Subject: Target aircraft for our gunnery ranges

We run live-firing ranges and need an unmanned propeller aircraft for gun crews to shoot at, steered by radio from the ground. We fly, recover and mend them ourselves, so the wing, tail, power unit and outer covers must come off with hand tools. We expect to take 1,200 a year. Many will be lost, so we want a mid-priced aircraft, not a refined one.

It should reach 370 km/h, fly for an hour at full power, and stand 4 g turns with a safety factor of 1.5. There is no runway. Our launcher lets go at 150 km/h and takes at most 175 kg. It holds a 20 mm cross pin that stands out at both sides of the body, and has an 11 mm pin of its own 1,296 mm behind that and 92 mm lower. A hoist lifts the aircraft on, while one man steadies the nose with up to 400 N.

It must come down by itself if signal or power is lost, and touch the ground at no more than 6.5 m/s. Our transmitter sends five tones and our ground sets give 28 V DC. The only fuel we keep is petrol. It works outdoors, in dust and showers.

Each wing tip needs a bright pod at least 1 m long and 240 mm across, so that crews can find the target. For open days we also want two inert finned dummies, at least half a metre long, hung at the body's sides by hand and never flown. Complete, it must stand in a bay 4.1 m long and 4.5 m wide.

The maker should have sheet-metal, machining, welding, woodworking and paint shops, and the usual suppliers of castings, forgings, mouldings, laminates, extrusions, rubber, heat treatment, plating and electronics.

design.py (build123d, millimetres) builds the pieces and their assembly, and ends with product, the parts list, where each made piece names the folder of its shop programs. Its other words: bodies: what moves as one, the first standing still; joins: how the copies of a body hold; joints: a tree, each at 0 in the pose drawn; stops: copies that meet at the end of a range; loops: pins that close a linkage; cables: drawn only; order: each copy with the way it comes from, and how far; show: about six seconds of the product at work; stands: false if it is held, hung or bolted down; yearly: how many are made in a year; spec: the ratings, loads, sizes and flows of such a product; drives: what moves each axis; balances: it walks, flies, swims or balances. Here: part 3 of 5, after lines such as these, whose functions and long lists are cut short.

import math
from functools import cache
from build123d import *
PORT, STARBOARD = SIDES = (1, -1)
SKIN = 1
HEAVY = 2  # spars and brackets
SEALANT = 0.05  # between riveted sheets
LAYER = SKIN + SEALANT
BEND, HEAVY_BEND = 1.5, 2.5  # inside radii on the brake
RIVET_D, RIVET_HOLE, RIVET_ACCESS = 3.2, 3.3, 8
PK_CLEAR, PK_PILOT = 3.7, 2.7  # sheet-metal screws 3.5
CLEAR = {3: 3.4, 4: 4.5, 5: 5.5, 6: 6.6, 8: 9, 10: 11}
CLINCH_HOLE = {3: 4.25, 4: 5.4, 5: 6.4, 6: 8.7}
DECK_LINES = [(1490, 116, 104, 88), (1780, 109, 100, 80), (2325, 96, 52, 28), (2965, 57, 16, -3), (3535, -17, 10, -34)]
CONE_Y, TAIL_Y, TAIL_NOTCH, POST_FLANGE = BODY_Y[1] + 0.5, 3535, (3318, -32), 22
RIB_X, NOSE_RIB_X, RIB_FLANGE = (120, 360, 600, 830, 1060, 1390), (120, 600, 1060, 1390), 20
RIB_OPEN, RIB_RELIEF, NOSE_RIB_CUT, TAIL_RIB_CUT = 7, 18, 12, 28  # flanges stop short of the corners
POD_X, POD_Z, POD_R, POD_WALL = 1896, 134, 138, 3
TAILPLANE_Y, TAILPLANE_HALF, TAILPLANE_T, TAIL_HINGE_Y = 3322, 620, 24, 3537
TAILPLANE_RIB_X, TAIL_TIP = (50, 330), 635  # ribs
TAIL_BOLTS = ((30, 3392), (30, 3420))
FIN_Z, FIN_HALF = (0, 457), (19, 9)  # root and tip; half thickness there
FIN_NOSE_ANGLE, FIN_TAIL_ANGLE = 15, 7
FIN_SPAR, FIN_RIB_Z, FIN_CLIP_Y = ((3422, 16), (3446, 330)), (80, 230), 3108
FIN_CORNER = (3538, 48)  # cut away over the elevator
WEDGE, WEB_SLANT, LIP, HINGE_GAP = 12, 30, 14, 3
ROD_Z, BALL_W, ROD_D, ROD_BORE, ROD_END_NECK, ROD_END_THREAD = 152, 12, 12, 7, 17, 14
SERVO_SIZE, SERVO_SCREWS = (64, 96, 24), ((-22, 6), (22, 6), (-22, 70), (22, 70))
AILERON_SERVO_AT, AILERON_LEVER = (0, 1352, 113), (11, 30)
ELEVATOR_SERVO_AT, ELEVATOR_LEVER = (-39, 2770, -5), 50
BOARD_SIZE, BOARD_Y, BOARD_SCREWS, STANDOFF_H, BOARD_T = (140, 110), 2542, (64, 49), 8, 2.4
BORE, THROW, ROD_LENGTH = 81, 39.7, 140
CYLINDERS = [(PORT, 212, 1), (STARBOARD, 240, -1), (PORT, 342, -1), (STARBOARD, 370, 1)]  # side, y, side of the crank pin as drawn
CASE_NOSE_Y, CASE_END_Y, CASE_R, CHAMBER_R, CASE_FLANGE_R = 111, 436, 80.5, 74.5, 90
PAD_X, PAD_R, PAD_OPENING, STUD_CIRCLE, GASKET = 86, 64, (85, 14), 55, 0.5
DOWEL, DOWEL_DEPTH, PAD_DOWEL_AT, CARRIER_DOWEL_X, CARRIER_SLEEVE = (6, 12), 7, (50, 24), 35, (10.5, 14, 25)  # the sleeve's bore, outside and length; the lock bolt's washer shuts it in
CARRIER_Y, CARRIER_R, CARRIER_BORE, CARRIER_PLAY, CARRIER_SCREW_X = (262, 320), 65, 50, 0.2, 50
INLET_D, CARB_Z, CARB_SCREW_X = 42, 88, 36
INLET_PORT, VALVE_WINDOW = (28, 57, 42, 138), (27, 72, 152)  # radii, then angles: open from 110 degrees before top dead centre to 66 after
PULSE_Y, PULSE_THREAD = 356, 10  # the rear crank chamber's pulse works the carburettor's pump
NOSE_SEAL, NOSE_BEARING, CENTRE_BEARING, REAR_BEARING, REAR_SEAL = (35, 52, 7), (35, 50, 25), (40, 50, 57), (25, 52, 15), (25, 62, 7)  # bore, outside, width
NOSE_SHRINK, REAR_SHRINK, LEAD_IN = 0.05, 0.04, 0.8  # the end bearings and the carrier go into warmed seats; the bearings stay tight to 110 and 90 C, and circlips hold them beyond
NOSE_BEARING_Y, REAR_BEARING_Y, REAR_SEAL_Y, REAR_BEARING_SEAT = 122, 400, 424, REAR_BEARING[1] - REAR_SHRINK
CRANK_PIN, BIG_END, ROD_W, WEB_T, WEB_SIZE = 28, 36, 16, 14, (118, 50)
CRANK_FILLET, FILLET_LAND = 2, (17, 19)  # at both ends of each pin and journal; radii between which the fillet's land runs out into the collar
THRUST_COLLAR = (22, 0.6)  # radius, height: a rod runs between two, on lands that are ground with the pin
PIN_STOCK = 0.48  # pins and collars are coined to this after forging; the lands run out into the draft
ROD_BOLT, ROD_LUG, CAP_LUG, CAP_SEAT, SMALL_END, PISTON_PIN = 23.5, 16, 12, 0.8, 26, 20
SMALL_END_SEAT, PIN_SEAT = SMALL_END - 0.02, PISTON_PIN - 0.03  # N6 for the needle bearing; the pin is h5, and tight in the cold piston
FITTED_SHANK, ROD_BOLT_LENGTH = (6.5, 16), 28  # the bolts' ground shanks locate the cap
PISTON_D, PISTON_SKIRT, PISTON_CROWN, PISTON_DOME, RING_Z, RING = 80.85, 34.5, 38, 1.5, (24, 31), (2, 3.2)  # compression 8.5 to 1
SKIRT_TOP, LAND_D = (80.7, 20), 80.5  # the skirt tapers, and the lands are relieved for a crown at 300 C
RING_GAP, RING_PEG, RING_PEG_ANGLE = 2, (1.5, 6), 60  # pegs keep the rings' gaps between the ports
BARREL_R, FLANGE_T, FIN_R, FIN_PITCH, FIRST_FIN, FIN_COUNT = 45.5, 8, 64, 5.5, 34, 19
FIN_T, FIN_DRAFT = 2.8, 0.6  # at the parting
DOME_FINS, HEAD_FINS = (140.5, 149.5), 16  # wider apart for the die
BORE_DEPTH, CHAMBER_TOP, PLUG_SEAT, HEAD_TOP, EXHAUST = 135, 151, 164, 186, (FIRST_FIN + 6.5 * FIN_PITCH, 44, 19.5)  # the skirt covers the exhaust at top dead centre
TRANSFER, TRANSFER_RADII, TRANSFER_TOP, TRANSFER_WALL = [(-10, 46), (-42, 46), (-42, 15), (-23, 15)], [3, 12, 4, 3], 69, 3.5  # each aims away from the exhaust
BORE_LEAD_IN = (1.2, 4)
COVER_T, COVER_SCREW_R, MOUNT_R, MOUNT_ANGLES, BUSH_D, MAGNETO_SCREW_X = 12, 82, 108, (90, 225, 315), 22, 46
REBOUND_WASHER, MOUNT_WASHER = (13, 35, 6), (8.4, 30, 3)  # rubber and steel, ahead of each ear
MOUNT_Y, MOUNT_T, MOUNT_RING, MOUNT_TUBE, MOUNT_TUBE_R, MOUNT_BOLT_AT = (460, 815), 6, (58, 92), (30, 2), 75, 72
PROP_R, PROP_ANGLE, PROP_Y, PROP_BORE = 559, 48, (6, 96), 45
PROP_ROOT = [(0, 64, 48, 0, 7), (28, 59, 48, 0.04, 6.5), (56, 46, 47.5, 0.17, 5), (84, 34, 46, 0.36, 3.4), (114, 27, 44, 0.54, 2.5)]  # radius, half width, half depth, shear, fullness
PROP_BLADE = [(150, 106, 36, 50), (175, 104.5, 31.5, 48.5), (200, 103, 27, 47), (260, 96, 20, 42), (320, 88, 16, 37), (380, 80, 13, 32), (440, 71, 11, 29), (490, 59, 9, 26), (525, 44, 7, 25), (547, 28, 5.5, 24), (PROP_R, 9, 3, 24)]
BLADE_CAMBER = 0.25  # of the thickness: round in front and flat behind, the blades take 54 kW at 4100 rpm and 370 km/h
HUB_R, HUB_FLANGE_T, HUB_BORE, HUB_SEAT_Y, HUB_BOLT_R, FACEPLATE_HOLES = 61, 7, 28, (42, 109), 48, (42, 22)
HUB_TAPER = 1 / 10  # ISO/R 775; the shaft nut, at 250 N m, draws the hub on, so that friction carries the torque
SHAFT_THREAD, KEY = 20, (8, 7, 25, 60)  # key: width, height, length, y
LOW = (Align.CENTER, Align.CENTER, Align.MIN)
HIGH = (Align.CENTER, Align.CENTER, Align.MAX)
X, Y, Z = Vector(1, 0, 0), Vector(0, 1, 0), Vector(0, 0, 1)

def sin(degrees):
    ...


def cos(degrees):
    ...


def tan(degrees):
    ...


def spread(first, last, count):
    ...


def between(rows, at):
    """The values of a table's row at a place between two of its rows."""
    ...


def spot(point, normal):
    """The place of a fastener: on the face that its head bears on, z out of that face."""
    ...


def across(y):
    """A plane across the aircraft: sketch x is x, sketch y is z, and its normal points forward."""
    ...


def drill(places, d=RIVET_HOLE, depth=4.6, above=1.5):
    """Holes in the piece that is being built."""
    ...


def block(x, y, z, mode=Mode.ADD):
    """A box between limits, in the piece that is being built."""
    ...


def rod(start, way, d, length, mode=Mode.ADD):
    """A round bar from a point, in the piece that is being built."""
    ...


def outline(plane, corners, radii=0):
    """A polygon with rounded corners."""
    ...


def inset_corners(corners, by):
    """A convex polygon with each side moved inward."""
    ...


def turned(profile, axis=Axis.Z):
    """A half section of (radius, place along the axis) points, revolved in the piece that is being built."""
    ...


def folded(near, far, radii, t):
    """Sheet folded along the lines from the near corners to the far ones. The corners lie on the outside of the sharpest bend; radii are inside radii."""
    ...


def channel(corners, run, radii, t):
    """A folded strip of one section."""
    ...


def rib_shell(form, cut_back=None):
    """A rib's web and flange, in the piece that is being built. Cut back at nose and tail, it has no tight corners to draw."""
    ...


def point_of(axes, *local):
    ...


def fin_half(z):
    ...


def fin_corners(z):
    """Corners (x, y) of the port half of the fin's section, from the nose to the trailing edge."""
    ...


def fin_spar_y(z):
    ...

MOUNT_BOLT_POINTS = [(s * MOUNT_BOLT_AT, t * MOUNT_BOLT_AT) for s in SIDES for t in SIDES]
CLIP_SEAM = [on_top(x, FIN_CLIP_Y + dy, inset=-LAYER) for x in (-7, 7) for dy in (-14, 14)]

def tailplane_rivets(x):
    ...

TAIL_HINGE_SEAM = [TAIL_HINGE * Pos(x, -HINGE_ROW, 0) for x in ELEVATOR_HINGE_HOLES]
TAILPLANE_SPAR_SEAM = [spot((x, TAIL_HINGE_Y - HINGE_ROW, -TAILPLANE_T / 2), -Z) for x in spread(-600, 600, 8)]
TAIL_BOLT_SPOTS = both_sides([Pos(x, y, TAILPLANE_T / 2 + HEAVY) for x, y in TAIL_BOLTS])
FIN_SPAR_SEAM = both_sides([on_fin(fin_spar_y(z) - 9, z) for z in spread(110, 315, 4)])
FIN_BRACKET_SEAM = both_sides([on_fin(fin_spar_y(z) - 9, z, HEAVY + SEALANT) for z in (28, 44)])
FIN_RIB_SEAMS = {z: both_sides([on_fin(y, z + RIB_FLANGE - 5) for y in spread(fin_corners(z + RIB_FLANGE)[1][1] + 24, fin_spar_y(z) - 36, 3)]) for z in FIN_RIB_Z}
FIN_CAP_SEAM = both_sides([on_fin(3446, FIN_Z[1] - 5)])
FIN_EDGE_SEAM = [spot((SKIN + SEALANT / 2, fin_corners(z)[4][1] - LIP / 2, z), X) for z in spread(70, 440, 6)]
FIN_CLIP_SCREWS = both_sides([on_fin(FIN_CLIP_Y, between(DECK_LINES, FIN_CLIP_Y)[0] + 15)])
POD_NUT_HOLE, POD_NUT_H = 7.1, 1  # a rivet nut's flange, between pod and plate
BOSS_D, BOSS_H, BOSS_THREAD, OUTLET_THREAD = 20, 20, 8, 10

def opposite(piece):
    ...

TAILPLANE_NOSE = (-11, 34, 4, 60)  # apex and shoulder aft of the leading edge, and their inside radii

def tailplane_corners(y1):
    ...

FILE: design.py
def make_tailplane_spar():
    y, half = TAIL_HINGE_Y - HINGE_GAP, TAILPLANE_T / 2 - LAYER
    with BuildPart() as spar:
        add(channel([(-TAILPLANE_HALF, y + dy, z) for dy, z in ((-18, half), (0, half), (0, -half), (-18, -half))], X * 2 * TAILPLANE_HALF, BEND, SKIN))
        drill(TAIL_HINGE_SEAM + TAILPLANE_SPAR_SEAM)
    return spar.part


def tailplane_rib_form(depth=RIB_FLANGE):
    corners = inset_corners(tailplane_corners(TAIL_HINGE_Y - 22), LAYER)
    return Plane.YZ.offset(-depth + RIB_FLANGE / 2), corners, [5, TAILPLANE_NOSE[3], 4.5, TAILPLANE_NOSE[3], 5], depth


def make_tailplane_rib(depth=RIB_FLANGE):
    with BuildPart() as rib:  # about its rivets' plane; the deep one closes the tip
        rib_shell(tailplane_rib_form(depth), TAIL_RIB_CUT if depth == RIB_FLANGE else None)
        drill(tailplane_rivets(0))
    return rib.part


TAIL_TIP_DEPTH = TAIL_TIP - TAILPLANE_HALF + RIB_FLANGE
SPACER_D, SPACER_H = 14, TAILPLANE_T - 2 * LAYER


def make_tail_spacer():
    with BuildPart() as spacer:  # bonded in on its hole; keeps the bolts from crushing the tailplane
        Cylinder(SPACER_D / 2, SPACER_H)
        Hole(CLEAR[6] / 2)
    return spacer.part


def make_fin_skin():
    def end(z):
        half = fin_corners(z)
        return [(x, y, z) for x, y in half[:0:-1] + [(-x, y) for x, y in half]]

    deck = lambda y: (y, between(DECK_LINES, y)[0] + 1)
    foot = TAILPLANE_T / 2 + 2.5
    side_view = [deck(CONE_Y), (3285, deck(3285)[1]), (TAILPLANE_Y, foot), (FIN_CORNER[0] - 24, foot), (3620, FIN_CORNER[1] + 12), (3620, FIN_Z[1]), (CONE_Y, FIN_Z[1])]
    with BuildPart() as skin:
        add(folded(end(FIN_Z[0] - 10), end(FIN_Z[1] + 10), [10, 60, 40, 3, 40, 60, 10], SKIN))
        extrude(outline(Plane.YZ, side_view), 40, both=True, mode=Mode.INTERSECT)
        drill(FIN_SPAR_SEAM + FIN_BRACKET_SEAM + FIN_CAP_SEAM + FIN_EDGE_SEAM + [p for seam in FIN_RIB_SEAMS.values() for p in seam])
        drill(FIN_CLIP_SCREWS, PK_CLEAR)
    return skin.part


def make_fin_spar():
    def end(y, z):
        half = fin_half(z) - LAYER
        return [(-half, y - 16, z), (-half, y, z), (half, y, z), (half, y - 16, z)]

    with BuildPart() as spar:
        add(folded(*[end(*p) for p in FIN_SPAR], BEND, SKIN))
        drill(FIN_SPAR_SEAM + FIN_BRACKET_SEAM)
    return spar.part


def fin_rib_form(z):
    top = z + RIB_FLANGE
    (_, nose), (half, shoulder), *_ = fin_corners(top)
    back = fin_spar_y(z) - 18
    return Plane.XY.offset(z), inset_corners([(half, back), (half, shoulder), (0, nose), (-half, shoulder), (-half, back)], LAYER), [5, 90, 5, 90, 5], RIB_FLANGE


def make_fin_rib(z):
    with BuildPart() as rib:
        rib_shell(fin_rib_form(z), TAIL_RIB_CUT)
        drill(FIN_RIB_SEAMS[z])
    return rib.part


def fin_cap_form():
    (_, nose), (half, shoulder), (_, hip), (lip, tail), _ = fin_corners(FIN_Z[1])
    corners = inset_corners([(0, nose), (half, shoulder), (half, hip), (0, tail + lip / tan(FIN_TAIL_ANGLE)), (-half, hip), (-half, shoulder)], LAYER)
    return Plane((0, 0, FIN_Z[1] + 3), -X, -Z), corners, [4.3, 80, 100, 4.3, 100, 80], 18


def make_fin_cap():
    with BuildPart() as cap:
        rib_shell(fin_cap_form())
        drill(FIN_CAP_SEAM)
    return cap.part


@cache
def make_port_fin_bracket():
    foot, y0, y1 = TAILPLANE_T / 2, TAIL_BOLTS[0][1] - 10, TAIL_BOLTS[1][1] + 10
    side = lambda z: (fin_half(z) + SEALANT, y0, z)
    with BuildPart() as bracket:
        add(channel([(40, y0, foot), side(foot), side(53)], Y * (y1 - y0), HEAVY, HEAVY))
        extrude(outline(Plane.YZ, [(y0, 0), (y1, 0), (y1, 53), (y0 + 22, 53), (y0, 24)], [0, 0, 4, 4, 0]), 50, both=True, mode=Mode.INTERSECT)
        drill(FIN_BRACKET_SEAM)
        drill(TAIL_BOLT_SPOTS, CLEAR[6])
    return bracket.part


def make_starboard_fin_bracket():
    return opposite(make_port_fin_bracket())


def make_fin_clip():
    def end(y):
        z = between(DECK_LINES, y)[0] + SEALANT
        return [(s * (fin_half(z + dz) - LAYER), y, z + dz) for s, dz in ((-1, 26), (-1, 0), (1, 0), (1, 26))]

    with BuildPart() as clip:  # the fin's front fitting
        add(folded(end(FIN_CLIP_Y - 21), end(FIN_CLIP_Y + 21), BEND, SKIN))
        drill(CLIP_SEAM)
        drill(FIN_CLIP_SCREWS, PK_PILOT)
    return clip.part


# Engine

CARB_Y = sum(CARRIER_Y) / 2
CARB_SCREWS = [Pos(s * CARB_SCREW_X, CARB_Y, CARB_Z) for s in SIDES]
CARRIER_LOCK = spot((0, CARB_Y, -CARB_Z + 4), -Z)
COVER_SCREWS_AT = [(COVER_SCREW_R * cos(22.5 + 45 * k), COVER_SCREW_R * sin(22.5 + 45 * k)) for k in range(8)]
MOUNT_POINTS = [(MOUNT_R * cos(a), MOUNT_R * sin(a)) for a in MOUNT_ANGLES]
STUD_POINTS = [(STUD_CIRCLE * cos(a), STUD_CIRCLE * sin(a)) for a in range(0, 360, 90)]
COVER_BACK = CASE_END_Y + COVER_T
PAD_DEPTH, STUD_DEPTH, CARB_SCREW_DEPTH, COVER_SCREW_DEPTH = 42, 18, 17, 15
STUD_H, CASE_FACE_Y = 19, CASE_END_Y - GASKET
PAD_DOWEL_POINTS = [(PAD_DOWEL_AT[0], s * PAD_DOWEL_AT[1]) for s in SIDES]
PULSE_TAP = Pos(0, PULSE_Y, CARB_Z)
NOSE_CLIP, NOSE_CLIP_Y = (53, 2), NOSE_BEARING_Y - 2.15  # groove diameter, thickness
NOSE_BEAD = (168, 7)  # y and radius of the bead round the case's shoulder


def pad_axes(side, y):
    """On a cylinder pad: z out along the cylinder, x down toward the exhaust."""
    return Plane((side * PAD_X, y, 0), -Z, X * side).location


def transfer_outline(side, z=0):
    return outline(Plane.XY.offset(z), [(x, side * y) for x, y in TRANSFER][::side], TRANSFER_RADII[::side])


def pad_opening():
    """The way through a cylinder pad and its gasket, for the piston's skirt and the two transfer channels."""
    with BuildSketch() as opening:
        RectangleRounded(PAD_OPENING[0], PAD_OPENING[0], PAD_OPENING[1])
        add([transfer_outline(s) for s in SIDES])
    return opening.sketch


def crankcase_outside(stock=0):
    """The case as the die leaves it, solid, with stock on the faces that are machined."""
    nose, end = CASE_NOSE_Y - stock, CASE_FACE_Y + stock
    with BuildPart() as case:
        profile = [(0, nose), (35 - 0.9 * stock, nose), (56, 134), (74, 164), (CASE_R, 196)]
        for y in (212, 240, 342, 370):  # ribs between the upper and lower studs
            profile += [(CASE_R, y - 10), (CASE_R + 6.5, y - 3), (CASE_R + 6.5, y + 3), (CASE_R, y + 10)]
        profile += [(CASE_R, 410), (CASE_FLANGE_R, 418), (CASE_FLANGE_R, end), (0, end)]
        revolve(outline(Plane.XY, profile, [0, 0, 70, 70, 60] + [3] * 18 + [0, 0]), Axis.Y)
        with Locations(spot((0, NOSE_BEAD[0], 0), Y)):
            Torus(CHAMBER_R - 3, NOSE_BEAD[1])
        with Locations(PULSE_TAP * Pos(0, 0, stock)):
            Cone(16, 15, 14 + stock, align=HIGH)
        for side, y, _ in CYLINDERS:
            with Locations(pad_axes(side, y) * Pos(0, 0, stock)):
                Cone(PAD_R + 2.5, PAD_R - 0.5, 62, align=HIGH)
        for way, half, top in ((1, 50, CARB_Z), (-1, 24, CARB_Z - 4)):
            corners = [(-half - 22, CARB_Y), (0, CARB_Y - half * 0.6), (half + 22, CARB_Y), (0, CARB_Y + half * 0.6)]
            add(Solid.make_loft([outline(Plane.XY.offset(way * z), inset_corners(corners, (z - top) * tan(2)), [r - (z - top) * tan(2) for r in (10, 24, 10, 24)]).outer_wire() for z in (56, top + stock)], ruled=True))
        block((-PAD_X - stock, PAD_X + stock), (0, end), (-200, 200), Mode.INTERSECT)
    return case.part


def crankcase_room(stock=0):
    """(radius, y) of the inside; with stock, as the sand core leaves it."""
    seal, seat, land = NOSE_SEAL[1] / 2 - stock, (NOSE_BEARING[1] - NOSE_SHRINK) / 2 - stock, CARRIER_R - stock
    step_y, shoulder_y = CASE_NOSE_Y + NOSE_SEAL[2], NOSE_BEARING_Y + NOSE_BEARING[2]
    seats = [(seal + LEAD_IN, CASE_NOSE_Y), (seal, CASE_NOSE_Y + LEAD_IN), (seal, step_y), (seat + 0.4, step_y), (seat, step_y + LEAD_IN), (seat, shoulder_y), (21, shoulder_y)]
    nose = [(21, CASE_NOSE_Y - stock)] if stock else seats
    spigot = [(CHAMBER_R, 420), (CHAMBER_R + 1, 420), (CHAMBER_R + 1, CASE_FACE_Y)] if not stock else [(CHAMBER_R, 420), (CHAMBER_R - 0.5, 421), (CHAMBER_R - 0.5, CASE_FACE_Y + stock)]
    lands = [(CHAMBER_R, CARRIER_Y[0] - 6), (CARRIER_R, CARRIER_Y[0] + 3.5), *([(land, CARRIER_Y[0] + 3.5 + stock), (land, CARRIER_Y[1] - 3.5 - stock)] if stock else []), (CARRIER_R, CARRIER_Y[1] - 3.5), (CHAMBER_R, CARRIER_Y[1] + 6)]
    return nose + [(21, 152), (54, 152), (66, 167), (CHAMBER_R, 196)] + lands + spigot


def make_crankcase():
    room = crankcase_room()
    with BuildPart() as case:
        add(crankcase_outside())
        revolve(outline(Plane.XY, [(0, room[0][1]), *room, (0, room[-1][1])]), Axis.Y, mode=Mode.SUBTRACT)
        for side, y, _ in CYLINDERS:
            extrude(pad_axes(side, y) * pad_opening(), PAD_DEPTH, dir=-X * side, mode=Mode.SUBTRACT)
            drill([pad_axes(side, y) * Pos(*p) for p in STUD_POINTS], 8, STUD_DEPTH)
            drill([pad_axes(side, y) * Pos(*p) for p in PAD_DOWEL_POINTS], DOWEL[0], DOWEL_DEPTH)
        rod((0, NOSE_CLIP_Y, 0), Y, NOSE_CLIP[0], NOSE_BEARING_Y - NOSE_CLIP_Y, Mode.SUBTRACT)
        drill([PULSE_TAP], PULSE_THREAD, 18)
        drill([Pos(0, CARB_Y, CARB_Z)], INLET_D, 30)
        drill(CARB_SCREWS, 6, CARB_SCREW_DEPTH)
        drill([CARRIER_LOCK], CARRIER_SLEEVE[1], 24)
        drill([spot((x, CASE_FACE_Y, z), Y) for x, z in COVER_SCREWS_AT], 6, COVER_SCREW_DEPTH)
    return case.part


COVER_HUB_R, COVER_HUB_Y, COVER_SPIGOT, COVER_SHOULDER = 34, REAR_BEARING_Y - 4, 6, 44
CLIP_GROOVE_Y, CLIP_T, BORE_CLIP = REAR_BEARING_Y + REAR_BEARING[2], 1.2, (55, 2)  # the bore's circlip: groove diameter, thickness
MAGNETO_POINTS, MAGNETO_SCREW_DEPTH = [(s * MAGNETO_SCREW_X, 0) for s in SIDES], 14
SPIGOT_R, CARRIER_OUTSIDE = CHAMBER_R + 0.94, CARRIER_R - 0.01
COVER_BORES = [(REAR_SEAL[1] / 2 + LEAD_IN, COVER_BACK), (REAR_SEAL[1] / 2, COVER_BACK - LEAD_IN), (REAR_SEAL[1] / 2, REAR_SEAL_Y),  # the seal's seat also pilots the magneto
               (REAR_BEARING_SEAT / 2 + LEAD_IN, REAR_SEAL_Y), (REAR_BEARING_SEAT / 2, REAR_SEAL_Y - LEAD_IN), (REAR_BEARING_SEAT / 2, REAR_BEARING_Y)]


def rear_cover_blank(stock=0):
    """The cover before it is bored and drilled; with stock on its two faces and round its spigot, as the die leaves it."""
    tip = CASE_END_Y - COVER_SPIGOT
    with BuildPart() as cover:
        with BuildSketch(across(COVER_BACK)) as plate:
            Circle(CASE_FLANGE_R + 0.5)
            for a in MOUNT_ANGLES:
                with Locations(Rot(0, 0, a) * Pos(MOUNT_R - 15, 0)):
                    SlotCenterToCenter(30, 40)
            fillet([v for v in plate.vertices() if abs(Vector(v).length - CASE_FLANGE_R - 0.5) < 0.01 and abs(v.Y) > 0.01], 12)
        extrude(amount=COVER_T + stock, taper=2)
        if stock:
            extrude(cover.faces().sort_by(Axis.Y)[-1], stock, taper=2)
        revolve(outline(Plane.XY, [(38, tip - 1), (67.5, tip - 1), (66, CASE_END_Y), (38, CASE_END_Y)]), Axis.Y, mode=Mode.SUBTRACT)
        turned([(0, COVER_HUB_Y), (COVER_HUB_R, COVER_HUB_Y), (COVER_HUB_R + 2, CASE_END_Y - 4), (COVER_HUB_R + 6, CASE_END_Y), (COVER_HUB_R + 6, CASE_END_Y + 1), (0, CASE_END_Y + 1)], Axis.Y)
        turned([(66, CASE_END_Y + 1), (66, CASE_END_Y), (67.3, tip), (SPIGOT_R + stock * 0.7, tip), (SPIGOT_R + stock, CASE_END_Y + 1)], Axis.Y)
        with BuildSketch(across(CASE_END_Y + 1)):  # a rib keeps the magneto's threads blind
            SlotCenterToCenter(2 * MAGNETO_SCREW_X, 19)
        extrude(amount=11, taper=5)
    return cover.part


def make_rear_cover():
    with BuildPart() as cover:
        add(rear_cover_blank())
        rod((0, COVER_HUB_Y, 0), Y, COVER_SHOULDER, 10, Mode.SUBTRACT)
        revolve(outline(Plane.XY, [(0, COVER_BACK), *COVER_BORES, (0, REAR_BEARING_Y)]), Axis.Y, mode=Mode.SUBTRACT)
        for points, d in ((COVER_SCREWS_AT, CLEAR[6]), (MOUNT_POINTS, BUSH_D)):
            drill([spot((x, COVER_BACK, z), Y) for x, z in points], d, COVER_T + 0.5)
        drill([spot((x, COVER_BACK, z), Y) for x, z in MAGNETO_POINTS], 6, MAGNETO_SCREW_DEPTH)
        rod((0, CLIP_GROOVE_Y, 0), Y, BORE_CLIP[0], BORE_CLIP[1] + 0.15, Mode.SUBTRACT)
    return cover.part


CARRIER_W = CARRIER_Y[1] - CARRIER_Y[0] - 2 * CARRIER_PLAY
CARRIER_SCREW_SEAT, CARRIER_TAP_DEPTH, INLET_FLOOR, SLEEVE_DEPTH = 20, 22, 44, 7
CARRIER_DOWELS = [Pos(s * CARRIER_DOWEL_X, 0, 0) for s in SIDES]


def carrier_half():
    """Half a ring about the origin, on the plane of its split, in the piece that is being built."""
    with BuildSketch(Plane.XZ) as half:
        Circle(CARRIER_OUTSIDE)
        Circle(CARRIER_BORE / 2, mode=Mode.SUBTRACT)
        split(bisect_by=Plane.XZ, keep=Keep.BOTTOM)
    extrude(half.sketch, CARRIER_W / 2, both=True)
    drill([p * Rot(180, 0, 0) for p in CARRIER_DOWELS], DOWEL[0], DOWEL_DEPTH)


def sector(inner, outer, start, end, corner):
    """A part of a ring between two angles, with rounded corners."""
    with BuildSketch() as window:
        Circle(outer)
        Circle(inner, mode=Mode.SUBTRACT)
        add(outline(Plane.XY, [(0, 0), *[(2 * outer * cos(a), 2 * outer * sin(a)) for a in spread(start, end, 3)]]), mode=Mode.INTERSECT)
        fillet(window.vertices(), corner)
    return window.sketch


def inlet_port():
    return sector(*INLET_PORT, 8.5)


def make_upper_carrier():
    with BuildPart() as carrier:
        carrier_half()
        rod((0, 0, INLET_FLOOR), Z, INLET_D, 40, Mode.SUBTRACT)
        extrude(across(0).location * inlet_port(), CARRIER_W, both=True, mode=Mode.SUBTRACT)
        for s in SIDES:
            rod((s * CARRIER_SCREW_X, 0, 0), Z, CLEAR[6], 60, Mode.SUBTRACT)
            rod((s * CARRIER_SCREW_X, 0, CARRIER_SCREW_SEAT), Z, 11, 60, Mode.SUBTRACT)
    return carrier.part


def make_lower_carrier():
    with BuildPart() as carrier:
        carrier_half()
        for s in SIDES:
            rod((s * CARRIER_SCREW_X, 0, 0), Z, 6, CARRIER_TAP_DEPTH, Mode.SUBTRACT)
        rod((0, 0, CARRIER_R - CARRIER_TAP_DEPTH - SLEEVE_DEPTH), Z, 10, 30, Mode.SUBTRACT)
        rod((0, 0, CARRIER_R - SLEEVE_DEPTH), Z, CARRIER_SLEEVE[1], 30, Mode.SUBTRACT)
    return carrier.part


CRANK_NOSE_Y, CRANK_END_Y, TANG, CRANK_DRAFT = 14, 462, (8, 10), 3
KEYWAY_FLOOR = HUB_BORE / 2 - 4
WEBS = [(CYLINDERS[0][1] - ROD_W / 2 - WEB_T, CYLINDERS[0][1] - ROD_W / 2), (CYLINDERS[0][1] + ROD_W / 2, CYLINDERS[1][1] - ROD_W / 2),
        (CYLINDERS[2][1] + ROD_W / 2, CYLINDERS[3][1] - ROD_W / 2), (CYLINDERS[3][1] + ROD_W / 2, CYLINDERS[3][1] + ROD_W / 2 + WEB_T)]
VALVE_DISCS = [(CYLINDERS[1][1] + ROD_W / 2, CARRIER_Y[0], 0), (CARRIER_Y[1], CYLINDERS[2][1] - ROD_W / 2, 180)]
NOSE_JOURNAL, CENTRE_JOURNAL = NOSE_BEARING[0] - 0.02, CENTRE_BEARING[0] - 0.02
TAPER_Y = (HUB_SEAT_Y[0] + 2, HUB_SEAT_Y[0] + (NOSE_JOURNAL - HUB_BORE) / HUB_TAPER)
FRONT_SHAFT = [(SHAFT_THREAD, CRANK_NOSE_Y, HUB_SEAT_Y[0] - 2), (SHAFT_THREAD - 2.4, HUB_SEAT_Y[0] - 2, TAPER_Y[0]), (NOSE_JOURNAL, TAPER_Y[1], WEBS[0][0])]
REAR_SHAFT = [(31, WEBS[3][1], REAR_BEARING_Y), (REAR_BEARING[0] + 0.01, REAR_BEARING_Y, CLIP_GROOVE_Y), (23.9, CLIP_GROOVE_Y, CLIP_GROOVE_Y + CLIP_T + 0.1), (REAR_BEARING[0] - 0.02, CLIP_GROOVE_Y + CLIP_T + 0.1, CRANK_END_Y)]


def on_taper(y):
    """(radius, y) of the hub's seat."""
    return (HUB_BORE + HUB_TAPER * (y - HUB_SEAT_Y[0])) / 2, y


def web_outline(y, turn=None):
    """A crank web's outline; with an angle, a valve disc whose window opens the carrier's port."""
    with BuildSketch(across(y)) as web:
        if turn is None:
            SlotOverall(*WEB_SIZE)
        else:
            Circle(WEB_SIZE[0] / 2)
            add(sector(VALVE_WINDOW[0], WEB_SIZE[0], *VALVE_WINDOW[1:], 5), rotation=turn, mode=Mode.SUBTRACT)
    return web.sketch


def drafted_slab(front, back, reach):
    """Side view of a slab with forging draft. front, back: y at the parting, and y at the rim."""
    return outline(Plane.YZ, [(front[0], 0), (front[1], reach), (back[1], reach), (back[0], 0), (back[1], -reach), (front[1], -reach)])


def crank_pin_section(stock=0):
    """Corners (radius, place along the pin) and radii of a crank pin with its fillets and their lands; with stock, as coined."""
    pin, face = (CRANK_PIN - 0.02) / 2 + stock, ROD_W / 2
    run_out = list(zip(FILLET_LAND, (face, face + THRUST_COLLAR[1])))
    corner, *land = [(pin, *between(run_out, pin)), run_out[1]] if stock else [(pin, face), *run_out]
    half = [(corner, CRANK_FILLET - stock), *[(p, 0) for p in land], ((0, face + 2), 0)]
    return zip(*half, *[((r, -y), radius) for (r, y), radius in half[::-1]])


def crank_throws(pin_stock=0, face_stock=0):
    """Webs, valve discs and crank pins. Beside each rod, a thrust collar stands proud of the web's forged face."""
    rods, reach = {y + s * ROD_W / 2: throw for _, y, throw in CYLINDERS for s in SIDES}, WEB_SIZE[0] / 2 + 1
    (collar, proud), slope = THRUST_COLLAR, tan(CRANK_DRAFT)
    with BuildPart() as throws:
        for y0, y1, *turn in WEBS + VALVE_DISCS:
            ends = [(y - s * proud, y - s * (proud + reach * slope)) if y in rods else (y + s * (face_stock + reach * slope * bool(face_stock)), y + s * face_stock) for y, s in ((y0, -1), (y1, 1))]
            with BuildPart():
                extrude(web_outline(y0 - 5, *turn), y1 - y0 + 10, dir=Y)
                extrude(drafted_slab(*ends, reach), reach, both=True, mode=Mode.INTERSECT)
            for y, s in [(y, s) for y, s in ((y0, -1), (y1, 1)) if y in rods]:
                with BuildPart():
                    rod((rods[y] * THROW, y - s * 3, 0), Y * s, 2 * collar, 3 + pin_stock)
                    extrude(web_outline(y0 - 5, *turn), y1 - y0 + 10, dir=Y, mode=Mode.INTERSECT)
                    extrude(drafted_slab((y - s * 4, y - s * 4), (y + s * PIN_STOCK, y + s * (PIN_STOCK - reach * slope)), reach), reach, both=True, mode=Mode.INTERSECT)
        for _, y, throw in CYLINDERS:
            revolve(outline(Plane((throw * THROW, y, 0)), *crank_pin_section(pin_stock)), Axis((throw * THROW, y, 0), Y))
    return throws.part


def make_crankshaft():
    with BuildPart() as crank:
        for d, y0, y1 in FRONT_SHAFT + [(CENTRE_JOURNAL, *CARRIER_Y)] + REAR_SHAFT:
            rod((0, y0, 0), Y, d, y1 - y0)
        turned([(0, TAPER_Y[0]), *map(on_taper, TAPER_Y), (0, TAPER_Y[1])], Axis.Y)
        chamfer(crank.edges().sort_by(Axis.Y)[-1], LEAD_IN)  # for the rear seal's lip
        add(crank_throws())
        for d, y in ((NOSE_JOURNAL, WEBS[0][0]), *[(CENTRE_JOURNAL, y) for y in CARRIER_Y], REAR_SHAFT[0][:2]):
            fillet([e for e in crank.edges().filter_by(GeomType.CIRCLE) if abs(e.arc_center.Y - y) + abs(2 * e.radius - d) < 0.001], CRANK_FILLET)
        with BuildSketch(Plane.XY.offset(KEYWAY_FLOOR)):
            with Locations((0, KEY[3])):
                SlotOverall(KEY[2], KEY[0], rotation=90)
        extrude(amount=6, mode=Mode.SUBTRACT)
        block((-20, 20), (CRANK_END_Y - TANG[1], CRANK_END_Y), (TANG[0], 20), Mode.SUBTRACT)  # drives the magneto
    return crank.part


ROD_HALF_T, BIG_END_R, LUG_HALF, FORGING_DRAFT, JOINT_STOCK = ROD_W / 2 - 0.15, 22.5, 28.5, 5, 1.5
PILOT_DEPTH = FITTED_SHANK[1] - CAP_LUG + CAP_SEAT + 1


def drafted(sketch, half):
    """A forging's outline drawn up and down from the parting, in the piece that is being built."""
    for way in (1, -1):
        add(Solid.extrude_taper(sketch.face(), Z * (way * half), FORGING_DRAFT, flip_inner=False))


def con_rod_blank(stock=0):
    eye = SMALL_END / 2 + 4.5
    half = [((-JOINT_STOCK, LUG_HALF), 0), ((ROD_LUG, LUG_HALF), 3), ((ROD_LUG + 3, 17), 5), ((36, 11), 30), ((ROD_LENGTH - eye - 4, 9), 10), ((ROD_LENGTH - 8, eye), 12), ((ROD_LENGTH + eye, eye), 14)]
    with BuildPart() as blank:
        drafted(outline(Plane.XY, *zip(*half, *[((x, -y), r) for (x, y), r in half[::-1]])), ROD_HALF_T + stock)
        for way in (1, -1):  # the shank's I section
            with BuildSketch(Plane((ROD_LENGTH / 2 + 4, 0, way * 2), X, Z * way)):
                SlotOverall(76, 8)
            extrude(amount=ROD_HALF_T, taper=-12, mode=Mode.SUBTRACT)
    return blank.part


def make_con_rod():
    with BuildPart() as con_rod:
        add(con_rod_blank())
        split(bisect_by=Plane.YZ)
        Hole(BIG_END / 2)
        with Locations((ROD_LENGTH, 0)):
            Hole(SMALL_END_SEAT / 2)
        drill([spot((0, s * ROD_BOLT, 0), -X) for s in SIDES], 6, ROD_LUG + 6)
        drill([spot((0, s * ROD_BOLT, 0), -X) for s in SIDES], FITTED_SHANK[0], PILOT_DEPTH)
    return con_rod.part


def rod_cap_blank(stock=0):
    half = [((JOINT_STOCK, LUG_HALF), 0), ((-CAP_LUG, LUG_HALF), 1), ((-CAP_LUG, 18), 0.5), ((-BIG_END_R, 9), 14)]
    with BuildPart() as blank:
        drafted(outline(Plane.XY, *zip(*half, *[((x, -y), r) for (x, y), r in half[::-1]])), ROD_HALF_T + stock)
    return blank.part


def make_rod_cap():
    with BuildPart() as cap:
        add(rod_cap_blank())
        split(bisect_by=Plane.YZ, keep=Keep.BOTTOM)
        Hole(BIG_END / 2)
        for s in SIDES:
            rod((1, s * ROD_BOLT, 0), -X, FITTED_SHANK[0], 20, Mode.SUBTRACT)
            rod((-CAP_LUG + CAP_SEAT, s * ROD_BOLT, 0), -X, 10.5, 20, Mode.SUBTRACT)
    return cap.part


def piston_room():
    """The piston's inside, as the core leaves it between the pin bosses."""
    with BuildPart() as room:
        revolve(outline(Plane.XZ, [(0, -PISTON_SKIRT - 2), (36.5, -PISTON_SKIRT - 2), (35, 12), (31, 22), (30, PISTON_CROWN - 7), (0, PISTON_CROWN - 6)], [0, 0, 10, 10, 6, 0]), Axis.Z)
        for s in SIDES:
            boss = outline(across(s * 10), [(-14, -15), (14, -15), (16, PISTON_CROWN + 8), (-16, PISTON_CROWN + 8)], [13, 13, 0, 0])
            with BuildPart(mode=Mode.SUBTRACT):
                extrude(boss.moved(Pos(0, -s * 4, 0)), 40, dir=Y * s)
                extrude(outline(Plane.YZ, [(s * (ROD_W / 2 + 2), -16), (s * 50, -16), (s * 50, 60), (s * (ROD_W / 2 - 0.4), 60)]), 30, both=True, mode=Mode.INTERSECT)
    return room.part


GROOVE_R, GROOVE_W = BORE / 2 - RING[1] - 0.3, RING[0] + 0.05
PISTON_PROFILE = [(PISTON_D / 2, -PISTON_SKIRT), (PISTON_D / 2, 0), (SKIRT_TOP[0] / 2, SKIRT_TOP[1]), (LAND_D / 2, SKIRT_TOP[1] + 1), (LAND_D / 2, PISTON_CROWN),
                  (16, PISTON_CROWN + PISTON_DOME), (0, PISTON_CROWN + PISTON_DOME)]
RING_PEG_SPOTS = [Rot(0, 0, RING_PEG_ANGLE) * spot((PISTON_D / 2 - 0.6, 0, z + GROOVE_W / 2), X) for z in RING_Z]


def make_piston():
    with BuildPart() as piston:
        turned([(0, -PISTON_SKIRT), *PISTON_PROFILE])
        add(piston_room(), mode=Mode.SUBTRACT)
        for z in RING_Z:
            revolve(outline(Plane.XZ, [(GROOVE_R, z), (BORE, z), (BORE, z + GROOVE_W), (GROOVE_R, z + GROOVE_W)]), Axis.Z, mode=Mode.SUBTRACT)
        rod((0, -50, 0), Y, PIN_SEAT, 100, Mode.SUBTRACT)
        drill(RING_PEG_SPOTS, *RING_PEG)
    return piston.part


PISTON_PIN_LENGTH, PISTON_PIN_BORE, PISTON_PIN_CHAMFER, PISTON_PIN_D = 70, 13, 0.6, PISTON_PIN


def make_piston_pin():
    with BuildPart() as pin:
        Cylinder(PISTON_PIN_D / 2, PISTON_PIN_LENGTH)
        chamfer(pin.edges().filter_by(GeomType.CIRCLE), PISTON_PIN_CHAMFER)
        Hole(PISTON_PIN_BORE / 2)
    return pin.part


PLUG_SPIGOT = (PISTON_PIN_BORE + 0.05) / 2
PIN_PLUG_PROFILE = [(PLUG_SPIGOT, -6), (PLUG_SPIGOT, 0), (PISTON_PIN / 2 - 0.1, 0), (PISTON_PIN / 2 - 0.1, 3.8), (4, 5.1)]


def make_pin_plug():
    with BuildPart() as plug:  # keeps the pin off the bore when the hot piston lets it float
        turned([(0, -6), *PIN_PLUG_PROFILE, (0, PIN_PLUG_PROFILE[-1][1])])
    return plug.part


FIN_ZS = [*[FIRST_FIN + k * FIN_PITCH for k in range(FIN_COUNT)], *DOME_FINS]
FIN_TOP, PLUG_POCKET, EXHAUST_X = FIN_ZS[-1], 28, FIN_R + 2
NUT_SEAT_D, NUT_SEAT_H = 50, 4  # of the side cutter that reaches under the fins
NUT_SEAT_POINTS = [((BARREL_R + 0.5 + NUT_SEAT_D / 2) * cos(a), (BARREL_R + 0.5 + NUT_SEAT_D / 2) * sin(a)) for a in range(0, 360, 90)]


def fin_section(middle):
    """Corners (y, place across the fin): thickest at the parting."""
    half, reach = FIN_T / 2, FIN_R + 1
    tip = half - reach * tan(FIN_DRAFT)
    return [(-reach, middle - tip), (0, middle - half), (reach, middle - tip), (reach, middle + tip), (0, middle + half), (-reach, middle + tip)]


def cylinder_outside():
    """The finned cylinder, solid; z out along it, the dies part across y."""
    with BuildPart() as body:
        flange = [(-FIN_R - 1, 0), (FIN_R + 1, 0), *fin_section(FLANGE_T - 0.6)[3:]]
        extrude([outline(Plane.YZ, corners) for corners in (flange, *map(fin_section, FIN_ZS))], FIN_R + 1, both=True)
        Cylinder(FIN_R, HEAD_TOP, align=LOW, mode=Mode.INTERSECT)
        turned([(0, 0), (BARREL_R, 0), (BARREL_R, BORE_DEPTH - 2), (42, BORE_DEPTH + 3.5), (32.5, BORE_DEPTH + 11), (11.5, CHAMBER_TOP + 5.5), (11.5, PLUG_SEAT + 0.5), (0, PLUG_SEAT + 0.5)])
        back, out, wide = TRANSFER[0][0] + TRANSFER_WALL - 0.5, TRANSFER[1][0] - TRANSFER_WALL + 0.5, TRANSFER[0][1] + TRANSFER_WALL
        extrude(outline(Plane.XY, [(out - 0.8, 0), (out, wide), (back, wide), (back + 0.8, 0), (back, -wide), (out, -wide)], [0, 15, 6, 0, 6, 15]), FIN_ZS[7], dir=Z)  # walls of the transfer channels
        with BuildPart():  # the head's fins lie along the airflow
            revolve(outline(Plane.XZ, [(0, FIN_TOP), (FIN_R - 1, FIN_TOP), (FIN_R - 3, HEAD_TOP - 8), (0, HEAD_TOP + 2)], [0, 0, 26, 0]), Axis.Z)
            extrude([outline(Plane.XY.offset(FIN_TOP - 1), [p[::-1] for p in fin_section(x)]) for x in spread(-57, 57, HEAD_FINS)], 50, dir=Z, mode=Mode.INTERSECT)
        z, w, h = EXHAUST
        w, h = w / 2 + 3.5, h / 2 + 4.95
        extrude(outline(Plane.YZ.offset(30), [(0, z - h), (w, z - h + 0.4), (w, z + h - 0.4), (0, z + h), (-w, z + h - 0.4), (-w, z - h + 0.4)]), EXHAUST_X - 30, dir=X)
    return body.part

def cylinder_core(stock=0):
    """Bore, combustion chamber and the two transfer channels; with stock, as the slide leaves them."""
    with BuildPart() as core:
        mouth = [(BORE / 2 - stock * 0.15, -2)] if stock else [(BORE / 2 + BORE_LEAD_IN[0], -2), (BORE / 2 + BORE_LEAD_IN[0], 0), (BORE / 2, BORE_LEAD_IN[1])]
        turned([(0, -2), *mouth, (BORE / 2 - stock, BORE_DEPTH), (BORE / 2 - 3, BORE_DEPTH), (30, BORE_DEPTH + 7), (12, CHAMBER_TOP), (0, CHAMBER_TOP)])
        for s in SIDES:
            add(Solid.extrude_taper(transfer_outline(s, -2), Z * (TRANSFER_TOP + 2), 0.7))
    return core.part


def exhaust_core():
    z, w, h = EXHAUST
    return Solid.extrude_taper(outline(Plane.YZ.offset(EXHAUST_X + 2), [(-w / 2, z - h / 2), (w / 2, z - h / 2), (w / 2, z + h / 2), (-w / 2, z + h / 2)], 5), X * -(EXHAUST_X - 26), 1.5)


def make_cylinder():
    with BuildPart() as cylinder:
        add(cylinder_outside())
        add(cylinder_core(), mode=Mode.SUBTRACT)
        add(exhaust_core(), mode=Mode.SUBTRACT)
        rod((0, 0, PLUG_SEAT), Z, PLUG_POCKET, 40, Mode.SUBTRACT)
        rod((0, 0, CHAMBER_TOP - 1), Z, 14, 20, Mode.SUBTRACT)  # M14 x 1.25 spark plug
        for point in NUT_SEAT_POINTS:
            rod((*point, FLANGE_T), Z, NUT_SEAT_D, NUT_SEAT_H, Mode.SUBTRACT)
        drill([Pos(*p, FLANGE_T) for p in STUD_POINTS], CLEAR[8], FLANGE_T + 1)
        drill([Pos(*p, FLANGE_T) for p in PAD_DOWEL_POINTS], DOWEL[0], FLANGE_T + 1)
    return cylinder.part


def make_base_gasket():
    with BuildPart() as gasket:
        with BuildSketch():
            Circle(PAD_R - 1)
            add(pad_opening(), mode=Mode.SUBTRACT)
            with Locations(*STUD_POINTS):
                Circle(CLEAR[8] / 2, mode=Mode.SUBTRACT)
            with Locations(*PAD_DOWEL_POINTS):
                Circle(CLEAR[6] / 2, mode=Mode.SUBTRACT)
        extrude(amount=GASKET)
    return gasket.part


def make_cover_gasket():
    with BuildPart() as gasket:
        with BuildSketch(Plane.XZ):
            Circle(CASE_FLANGE_R)
            Circle(SPIGOT_R + 0.2, mode=Mode.SUBTRACT)
            with Locations(*COVER_SCREWS_AT):
                Circle(CLEAR[6] / 2, mode=Mode.SUBTRACT)
        extrude(amount=-GASKET)
    return gasket.part


def carburettor_flange():
    return outline(Plane.XY, [(-46, -12), (0, -30), (46, -12), (46, 12), (0, 30), (-46, 12)], 8)


def make_carburettor_gasket():
    with BuildPart() as gasket:
        extrude(carburettor_flange(), GASKET, dir=Z)
        Hole(INLET_D / 2)
        drill([Pos(s * CARB_SCREW_X, 0, GASKET) for s in SIDES], CLEAR[6])
    return gasket.part


MOUNT_TUBE_POINTS = [(MOUNT_TUBE_R * cos(a), MOUNT_TUBE_R * sin(a)) for a in range(45, 360, 90)]
MOUNT_TUBE_LENGTH = MOUNT_Y[1] - MOUNT_Y[0] - 2 * MOUNT_T


def mount_holes(bolts):
    """Opening and holes of a mount ring, in the sketch that is being built."""
    Circle(MOUNT_RING[0], mode=Mode.SUBTRACT)
    with Locations(*bolts):
        Circle(CLEAR[8] / 2, mode=Mode.SUBTRACT)
    with Locations(*MOUNT_TUBE_POINTS):
        Circle(3, mode=Mode.SUBTRACT)  # vents the tubes


def make_front_mount_ring():
    with BuildPart() as plate:
        with BuildSketch(Plane.XZ):
            Circle(MOUNT_RING[1])
            for a in MOUNT_ANGLES:
                with Locations(Rot(0, 0, a) * Pos(MOUNT_R - 12, 0)):
                    SlotCenterToCenter(24, 34)
            mount_holes(MOUNT_POINTS)
        extrude(amount=-MOUNT_T)
    return plate.part


def make_rear_mount_ring():
    with BuildPart() as plate:
        with BuildSketch(Plane.XZ):
            RectangleRounded(2 * MOUNT_BOLT_AT + 24, 2 * MOUNT_BOLT_AT + 24, 12)
            mount_holes(MOUNT_BOLT_POINTS)
        extrude(amount=-MOUNT_T)
    return plate.part


def make_mount_tube():
    with BuildPart() as tube:
        Cylinder(MOUNT_TUBE[0] / 2, MOUNT_TUBE_LENGTH, align=LOW)
        Hole(MOUNT_TUBE[0] / 2 - MOUNT_TUBE[1])
    return tube.part


# Propeller, about its middle: x along the blades, z forward

PROP_T, PROP_BOLT_HOLE = PROP_Y[1] - PROP_Y[0], 8.2
PROP_BOLT_POINTS = [(HUB_BOLT_R * cos(a), HUB_BOLT_R * sin(a)) for a in range(30, 360, 60)]
PROP_AXES = Plane((0, sum(PROP_Y) / 2, 0), (cos(PROP_ANGLE), 0, sin(PROP_ANGLE)), -Y).location


def blade_section(side, radius, half_w, half_d, shear, fullness, angle=0, half_chord=1, aerofoil_share=0, camber=0):
    points = []
    for k in range(24):
        c, s = cos(15 * k), sin(15 * k)
        scale_to_rim = (abs(c) ** fullness + abs(s) ** fullness) ** (-1 / fullness)
        z = half_d * s * scale_to_rim
        y = side * (half_w * side * c * scale_to_rim + shear * z)
        along, thick = Vector(0, side * cos(angle), sin(angle)), Vector(0, -side * sin(angle), cos(angle))
        p = Vector(side * radius, y, z)
        ahead = p.dot(along) / half_chord
        points.append(p + thick * (p.dot(thick) * aerofoil_share * ahead + camber * (1 - ahead ** 2)))  # fuller toward the leading edge
    points.append(points[0])
    rates = [(points[k + 1] - points[k - 1 if k else 23]) / 2 for k in (0, 12)]
    return Wire([Edge.make_spline(points[k:k + 13], rates[::way], parameters=list(range(13)), scale=False) for k, way in ((0, 1), (12, -1))])


def blade_row(radius, chord_length, thickness, angle):
    a, b = chord_length / 2, thickness / 2
    depth = math.hypot(a * sin(angle), b * cos(angle))
    return radius, a * b / depth, depth, (a * a - b * b) * sin(angle) * cos(angle) / depth ** 2, 2, angle, a, 0.3, BLADE_CAMBER * thickness


@cache
def propeller_form():
    rows = PROP_ROOT + [blade_row(*r) for r in PROP_BLADE]
    with BuildPart() as form:
        add(Solid.make_loft([blade_section(-1, *r) for r in rows[:0:-1]] + [blade_section(1, *r) for r in PROP_ROOT[:4]]))
        split(bisect_by=Plane.YZ, keep=Keep.BOTTOM)
        add(form.part.rotate(Axis.Z, 180))
    return form.part


def make_propeller():
    with BuildPart() as propeller:
        add(propeller_form())
        for way in (1, -1):  # the hub's faces
            block((-200, 200), (-150, 150), (way * PROP_T / 2, way * (PROP_T / 2 + 40)), Mode.SUBTRACT)
        Hole(PROP_BORE / 2)
        with Locations(*PROP_BOLT_POINTS):
            Hole(PROP_BOLT_HOLE / 2)
    return propeller.part


HUB_PROFILE = [(PROP_BORE / 2 - 0.6, -1), (PROP_BORE / 2 - 0.1, -0.5), (PROP_BORE / 2 - 0.1, PROP_Y[1]), (HUB_R, PROP_Y[1]), (HUB_R, PROP_Y[1] + HUB_FLANGE_T), (24, PROP_Y[1] + HUB_FLANGE_T), (22, HUB_SEAT_Y[1])]
HUB_SEAT = [(on_taper(HUB_SEAT_Y[1])[0] + 0.5, HUB_SEAT_Y[1]), on_taper(HUB_SEAT_Y[1] - 0.5), on_taper(HUB_SEAT_Y[0])]
HUB_POCKET, KEYWAY_TO = 36, HUB_BORE / 2 + 3.3
HUB_BOLT_POINTS = [tuple(point_of(PROP_AXES, *p, 0))[::2] for p in PROP_BOLT_POINTS]


def make_hub():
    with BuildPart() as hub:
        turned([(HUB_POCKET / 2, HUB_SEAT_Y[0]), (HUB_POCKET / 2, -1), *HUB_PROFILE, *HUB_SEAT], Axis.Y)
        block((-KEY[0] / 2, KEY[0] / 2), (HUB_SEAT_Y[0], HUB_SEAT_Y[1]), (0, KEYWAY_TO), Mode.SUBTRACT)
        drill([spot((x, PROP_Y[1], z), -Y) for x, z in HUB_BOLT_POINTS], PROP_BOLT_HOLE, 10)
    return hub.part


def make_faceplate():
    with BuildPart() as plate:
        with BuildSketch():
            Circle(HUB_R)
            Circle(PROP_BORE / 2 + 0.1, mode=Mode.SUBTRACT)
            with Locations(*PROP_BOLT_POINTS):
                Circle(4.2, mode=Mode.SUBTRACT)
            with PolarLocations(FACEPLATE_HOLES[0], 6):
                Circle(FACEPLATE_HOLES[1] / 2, mode=Mode.SUBTRACT)
        extrude(amount=PROP_Y[0])
    return plate.part


NUT_PROFILE = [(17.5, HUB_SEAT_Y[0]), (17.5, -2), (23, -2), (23, -13), (14, -13), (14, -23), (13, -24)]
NUT_POCKET, NUT_NOTCHES = 21, (12, 23, 6)  # count, circle radius, diameter


def make_shaft_nut():
    with BuildPart() as nut:
        turned([(SHAFT_THREAD / 2, CRANK_NOSE_Y), (SHAFT_THREAD / 2, HUB_SEAT_Y[0]), *NUT_PROFILE, (NUT_POCKET / 2, -24), (NUT_POCKET / 2, CRANK_NOSE_Y)], Axis.Y)
        with BuildSketch(across(0)):
            with PolarLocations(NUT_NOTCHES[1], NUT_NOTCHES[0]):
                Circle(NUT_NOTCHES[2] / 2)
        extrude(amount=14, mode=Mode.SUBTRACT)
    return nut.part


# Relay board


def make_relay_board():
    with BuildPart() as board:
        with BuildSketch():
            Rectangle(*BOARD_SIZE)
            with GridLocations(2 * BOARD_SCREWS[0], 2 * BOARD_SCREWS[1], 2, 2):
                Circle(1.6, mode=Mode.SUBTRACT)
        extrude(amount=BOARD_T)
    return board.part


# Bought parts

HEX = {4: (7, 2.8, 3.2, 5), 5: (8, 3.5, 4.7, 6.2), 6: (10, 4, 5.2, 7), 8: (13, 5.3, 6.8, 9.2), 10: (16, 6.4, 8.4, 11), 12: (18, 7.5, 10.8, 14.4)}  # across flats, bolt head, nut, lock nut
PAN_HEADS = {3: (5.6, 2.4), 3.5: (6.6, 2.9), 4: (8, 3.1), 5: (9.5, 3.7)}


def hexagon(flats, height, z=0):
    """A hexagon prism in the piece that is being built."""
    extrude(outline(Plane.XY.offset(z), [(flats / 2 / cos(30) * cos(a), flats / 2 / cos(30) * sin(a)) for a in range(0, 360, 60)]), height, dir=Z)


def make_rivet(grip):
    r = RIVET_D / 2
    with BuildPart() as rivet:
        turned([(0, 1.2), (1.4, 1), (3, 0.2), (3, 0), (r, 0), (r, -grip), (2.2, -grip), (2.2, -grip - 1), (r, -grip - 2), (0, -grip - 2)])
    return rivet.part


def make_hex_bolt(d, length):
    with BuildPart() as bolt:
        hexagon(*HEX[d][:2])
        Cylinder(d / 2, length, align=HIGH)
    return bolt.part


def make_cap_screw(d, length):
    with BuildPart() as screw:
        Cylinder({5: 8.5, 6: 10}[d] / 2, d, align=LOW)
        Cylinder(d / 2, length, align=HIGH)
        extrude(outline(Plane.XY.offset(d / 2), [(0.48 * d * cos(a), 0.48 * d * sin(a)) for a in range(0, 360, 60)]), d, dir=Z, mode=Mode.SUBTRACT)
    return screw.part


def make_rod_bolt():
    with BuildPart() as bolt:
        add(make_cap_screw(6, ROD_BOLT_LENGTH))
        Cylinder(FITTED_SHANK[0] / 2 - 0.005, FITTED_SHANK[1], align=HIGH)
    return bolt.part


def make_pan_screw(d, length):
    head, height = PAN_HEADS[d]
    with BuildPart() as screw:
        turned([(0, height), (0.3 * head, height), (head / 2, height / 2), (head / 2, 0), (d / 2, 0), (d / 2, -length), (0, -length)])
        with Locations(*[Location((0, 0, height), (0, 0, a)) for a in (0, 90)]):
            Box(0.5 * head, 0.8, height, mode=Mode.SUBTRACT)
    return screw.part


def make_stud(d, length):
    with BuildPart() as stud:
        Cylinder(d / 2, length, align=HIGH)
    return stud.part


def make_pin(d, length):
    with BuildPart() as pin:
        Cylinder(d / 2, length, align=LOW)
    return pin.part


def make_wood_screw():
    with BuildPart() as screw:  # round head, 4 x 25
        turned([(0, 2.8), (2.4, 2.4), (4, 0.8), (4, 0), (2, 0), (2, -21), (0.3, -25), (0, -25)])
    return screw.part


def make_nut(d, locking=False):
    flats, _, height, tall = HEX[d]
    with BuildPart() as nut:
        hexagon(flats, height)
        if locking:
            Cylinder(0.47 * flats, tall, align=LOW)
        Hole(d / 2)
    return nut.part


def make_ring(bore, outside, width):
    """Washers, sleeves, lip seals, roller bearings, bearing rings and standoffs, from z = 0 up: plain rings of their fitted sizes"""
    with BuildPart() as part:
        Cylinder(outside / 2, width, align=LOW)
        Hole(bore / 2)
    return part.part


def make_half_cage(bore, outside, width):
    with BuildPart() as cage:  # half of a split roller bearing, on the side of +x; its rims clear the crankshaft's fillets
        Cylinder(outside / 2, width)
        Hole(bore / 2)
        chamfer(cage.edges().filter_by(GeomType.CIRCLE).sort_by(SortBy.RADIUS)[:2], CRANK_FILLET)
        block((0.1, 50), (-50, 50), (-50, 50), Mode.INTERSECT)
    return cage.part


def make_split_ring(bore, outside, width, gap):
    with BuildPart() as part:  # piston ring or circlip, drawn as fitted and not at its free size
        add(make_ring(bore, outside, width))
        block((0, outside), (-gap / 2, gap / 2), (0, width), Mode.SUBTRACT)
    return part.part


def make_clinch_nut(d):
    outside, height = {3: (6.3, 1.5), 4: (7.9, 2), 5: (8.7, 2), 6: (11, 4)}[d]
    with BuildPart() as nut:
        Cylinder(outside / 2, height, align=LOW)
        Cylinder(CLINCH_HOLE[d] / 2, 0.9, align=HIGH)
        Hole(d / 2)
    return nut.part


def make_rivet_nut():
    with BuildPart() as nut:
        turned([(2.5, POD_NUT_H), (5, POD_NUT_H), (5, 0.03), (3.5, 0.03), (3.5, -POD_WALL - 0.1), (4.6, -POD_WALL - 0.1), (4.6, -POD_WALL - 1.6), (3.5, -POD_WALL - 2), (3.5, -11), (2.5, -11)])
    return nut.part


def make_key():
    with BuildPart() as key:
        with BuildSketch():
            SlotOverall(KEY[2], KEY[0], rotation=90)
        extrude(amount=KEY[1])
    return key.part


BUSH_LENGTH, SLEEVE_D, SLEEVE_Y = MOUNT_Y[0] - CASE_END_Y, REBOUND_WASHER[0], CASE_END_Y - REBOUND_WASHER[2]
SEALING_WASHER, CAP_WASHER, WASHER_T = (10.2, 20, 2), (28, 33, 1.5), 1.6


def make_rubber_bush():
    with BuildPart() as bush:
        turned([(SLEEVE_D / 2, 0), (BUSH_D / 2, 0), (BUSH_D / 2, COVER_T), (18, COVER_T), (16, BUSH_LENGTH), (SLEEVE_D / 2, BUSH_LENGTH)])
    return bush.part


CARB_H = 56


def make_carburettor():
    with BuildPart() as carb:  # on its pad, with the air scoop and the mixture knob
        extrude(carburettor_flange(), 10, dir=Z)
        extrude(outline(Plane.XY, [(-28, -26), (28, -26), (28, 46), (-28, 46)], 10), 30, dir=Z)
        extrude(outline(Plane.XY.offset(23), [(-55, -54), (55, -54), (44, 30), (-44, 30)], [0, 0, 14, 14]), CARB_H - 23, dir=Z)
        extrude(outline(Plane.XY.offset(25), [(-53, -55), (53, -55), (28, 18), (-28, 18)]), CARB_H - 27, dir=Z, mode=Mode.SUBTRACT)
        for s in SIDES:
            rod((s * CARB_SCREW_X, 0, 0), Z, 13, CARB_H)
        rod((0, 10, CARB_H), Z, 15, 38)
        rod((0, 10, CARB_H + 38), Z, 30, 6)
        rod((-22, 42, 22), -X, 26, 34)  # fuel regulator and its union
        rod((-46, 42, 22), Z, 12, 34)
        rod((-46, 42, 22), Y, 8, 28)
        rod((18, 42, 14), Y, 7, 16)  # pulse nipple of its pump
        rod((0, 0, 0), Z, INLET_D, 30, Mode.SUBTRACT)
        drill([Pos(s * CARB_SCREW_X, 0, CARB_H) for s in SIDES], CLEAR[6], CARB_H + 1)
    return carb.part


MAGNETO_FLANGE, MAGNETO_PILOT, MAGNETO_TOWERS = 8, 5, [(s * 26, y) for s in SIDES for y in (112, 134)]


def make_magneto():
    with BuildPart() as magneto:  # on the cover's face, along y
        with BuildSketch(Plane.XZ):
            RectangleRounded(2 * MAGNETO_SCREW_X + 18, 28, 8)
            Circle(38)
            with GridLocations(2 * MAGNETO_SCREW_X, 1, 2, 1):  # 6 degrees of timing each way
                SlotCenterToCenter(10, CLEAR[6], rotation=90, mode=Mode.SUBTRACT)
        extrude(amount=-MAGNETO_FLANGE)
        rod((0, 0, 0), -Y, REAR_SEAL[1] - 0.04, MAGNETO_PILOT)
        rod((0, 0, 0), Y, 70, 50)
        extrude(outline(across(45), [(-38, -44), (38, -44), (38, 44), (-38, 44)], 22), 105, dir=Y)
        for x, y in MAGNETO_TOWERS:
            rod((x, y, 20), Z, 12, 26)
        rod((0, 148, 0), Y, 5, 10)  # earthing terminal
        rod((0, -MAGNETO_PILOT, 0), Y, 36.1, 30 + MAGNETO_PILOT, Mode.SUBTRACT)
    return magneto.part


def make_magneto_coupling():
    with BuildPart() as coupling:
        rod((0, CRANK_END_Y - TANG[1] - COVER_BACK + 1, 0), Y, 36, 24.9)
        with BuildSketch(Plane.XZ):
            Circle(REAR_BEARING[0] / 2 + 0.03)
            with Locations((0, TANG[0] + 10.03)):
                Rectangle(40, 20, mode=Mode.SUBTRACT)
        extrude(amount=COVER_BACK - CRANK_END_Y - 0.5, mode=Mode.SUBTRACT)
    return coupling.part


PLUG_ELBOW = 84


def make_spark_plug():
    with BuildPart() as plug:  # screened, with its elbow
        Cylinder(7, 12.5, align=HIGH)
        Cylinder(10, 14, align=LOW)
        hexagon(20.8, 10, 12)
        Cylinder(8.5, 58, align=LOW)
        hexagon(18, 10, 56)
        Cylinder(6, PLUG_ELBOW, align=LOW)
        with Locations((0, 0, PLUG_ELBOW)):
            Sphere(8)
    return plug.part


def make_hose_union():
    with BuildPart() as union:
        turned([(0, -10), (OUTLET_THREAD / 2, -10), (OUTLET_THREAD / 2, 3), (4.5, 3), (4.5, 18), (5.2, 18), (4, 24), (0, 24)])
        hexagon(14, 6)
        turned([(5.6, 6), (6.6, 6), (6.6, 24), (5.6, 24)])  # ferrule, crimped on the hose
        Hole(3.25)
    return union.part


def make_pulse_nipple():
    with BuildPart() as nipple:
        turned([(0, -9), (PULSE_THREAD / 2, -9), (PULSE_THREAD / 2, 3), (3.5, 3), (3.5, 13), (4, 13), (3, 17), (0, 17)])
        hexagon(14, 5)
        Hole(2)
    return nipple.part


def make_servo_case():
    w, length, h = SERVO_SIZE
    with BuildPart() as case:  # z out of its foot along the shaft; the gear train is flat, with the motor at its end
        extrude(outline(Plane.XY, [(-w / 2, -12), (w / 2, -12), (w / 2, length - 12), (-w / 2, length - 12)], 6), h, dir=Z)
        extrude(outline(Plane.XY, [(-w / 2, 36), (w / 2, 36), (w / 2, length - 12), (-w / 2, length - 12)], 6), h + 24, dir=Z)
        rod((0, 0, 6), Z, 12.06, h, Mode.SUBTRACT)
        drill([spot((x, y, 0), -Z) for x, y in SERVO_SCREWS], 4, 10)
    return case.part


LEVER_T = 8.5
AILERON_LEVER_EYES, AILERON_LEVER_TOP = [(s * AILERON_LEVER[0], -AILERON_LEVER[1]) for s in SIDES], ROD_Z - BALL_W / 2 - AILERON_SERVO_AT[2]
ELEVATOR_LEVER_EYES, ELEVATOR_LEVER_TOP = [(0, -ELEVATOR_LEVER)], -BALL_W / 2 - ELEVATOR_SERVO_AT[0]


def servo_lever(eyes, top):
    with BuildPart() as lever:
        rod((0, 0, 6), Z, 12, top - 6)
        rod((0, 0, SERVO_SIZE[2] + 0.1), Z, 20, top - SERVO_SIZE[2] - 0.1)
        (x, y), wide = eyes[0], abs(eyes[0][0]) + 7
        extrude(outline(Plane.XY.offset(top - LEVER_T), [(-9, 2), (-wide, y - 7), (wide, y - 7), (9, 2)], [0, 5, 5, 0]), LEVER_T, dir=Z)
        drill([Pos(*p, top) for p in eyes], 5, LEVER_T + 0.1)
    return lever.part


def make_aileron_lever():
    return servo_lever(AILERON_LEVER_EYES, AILERON_LEVER_TOP)
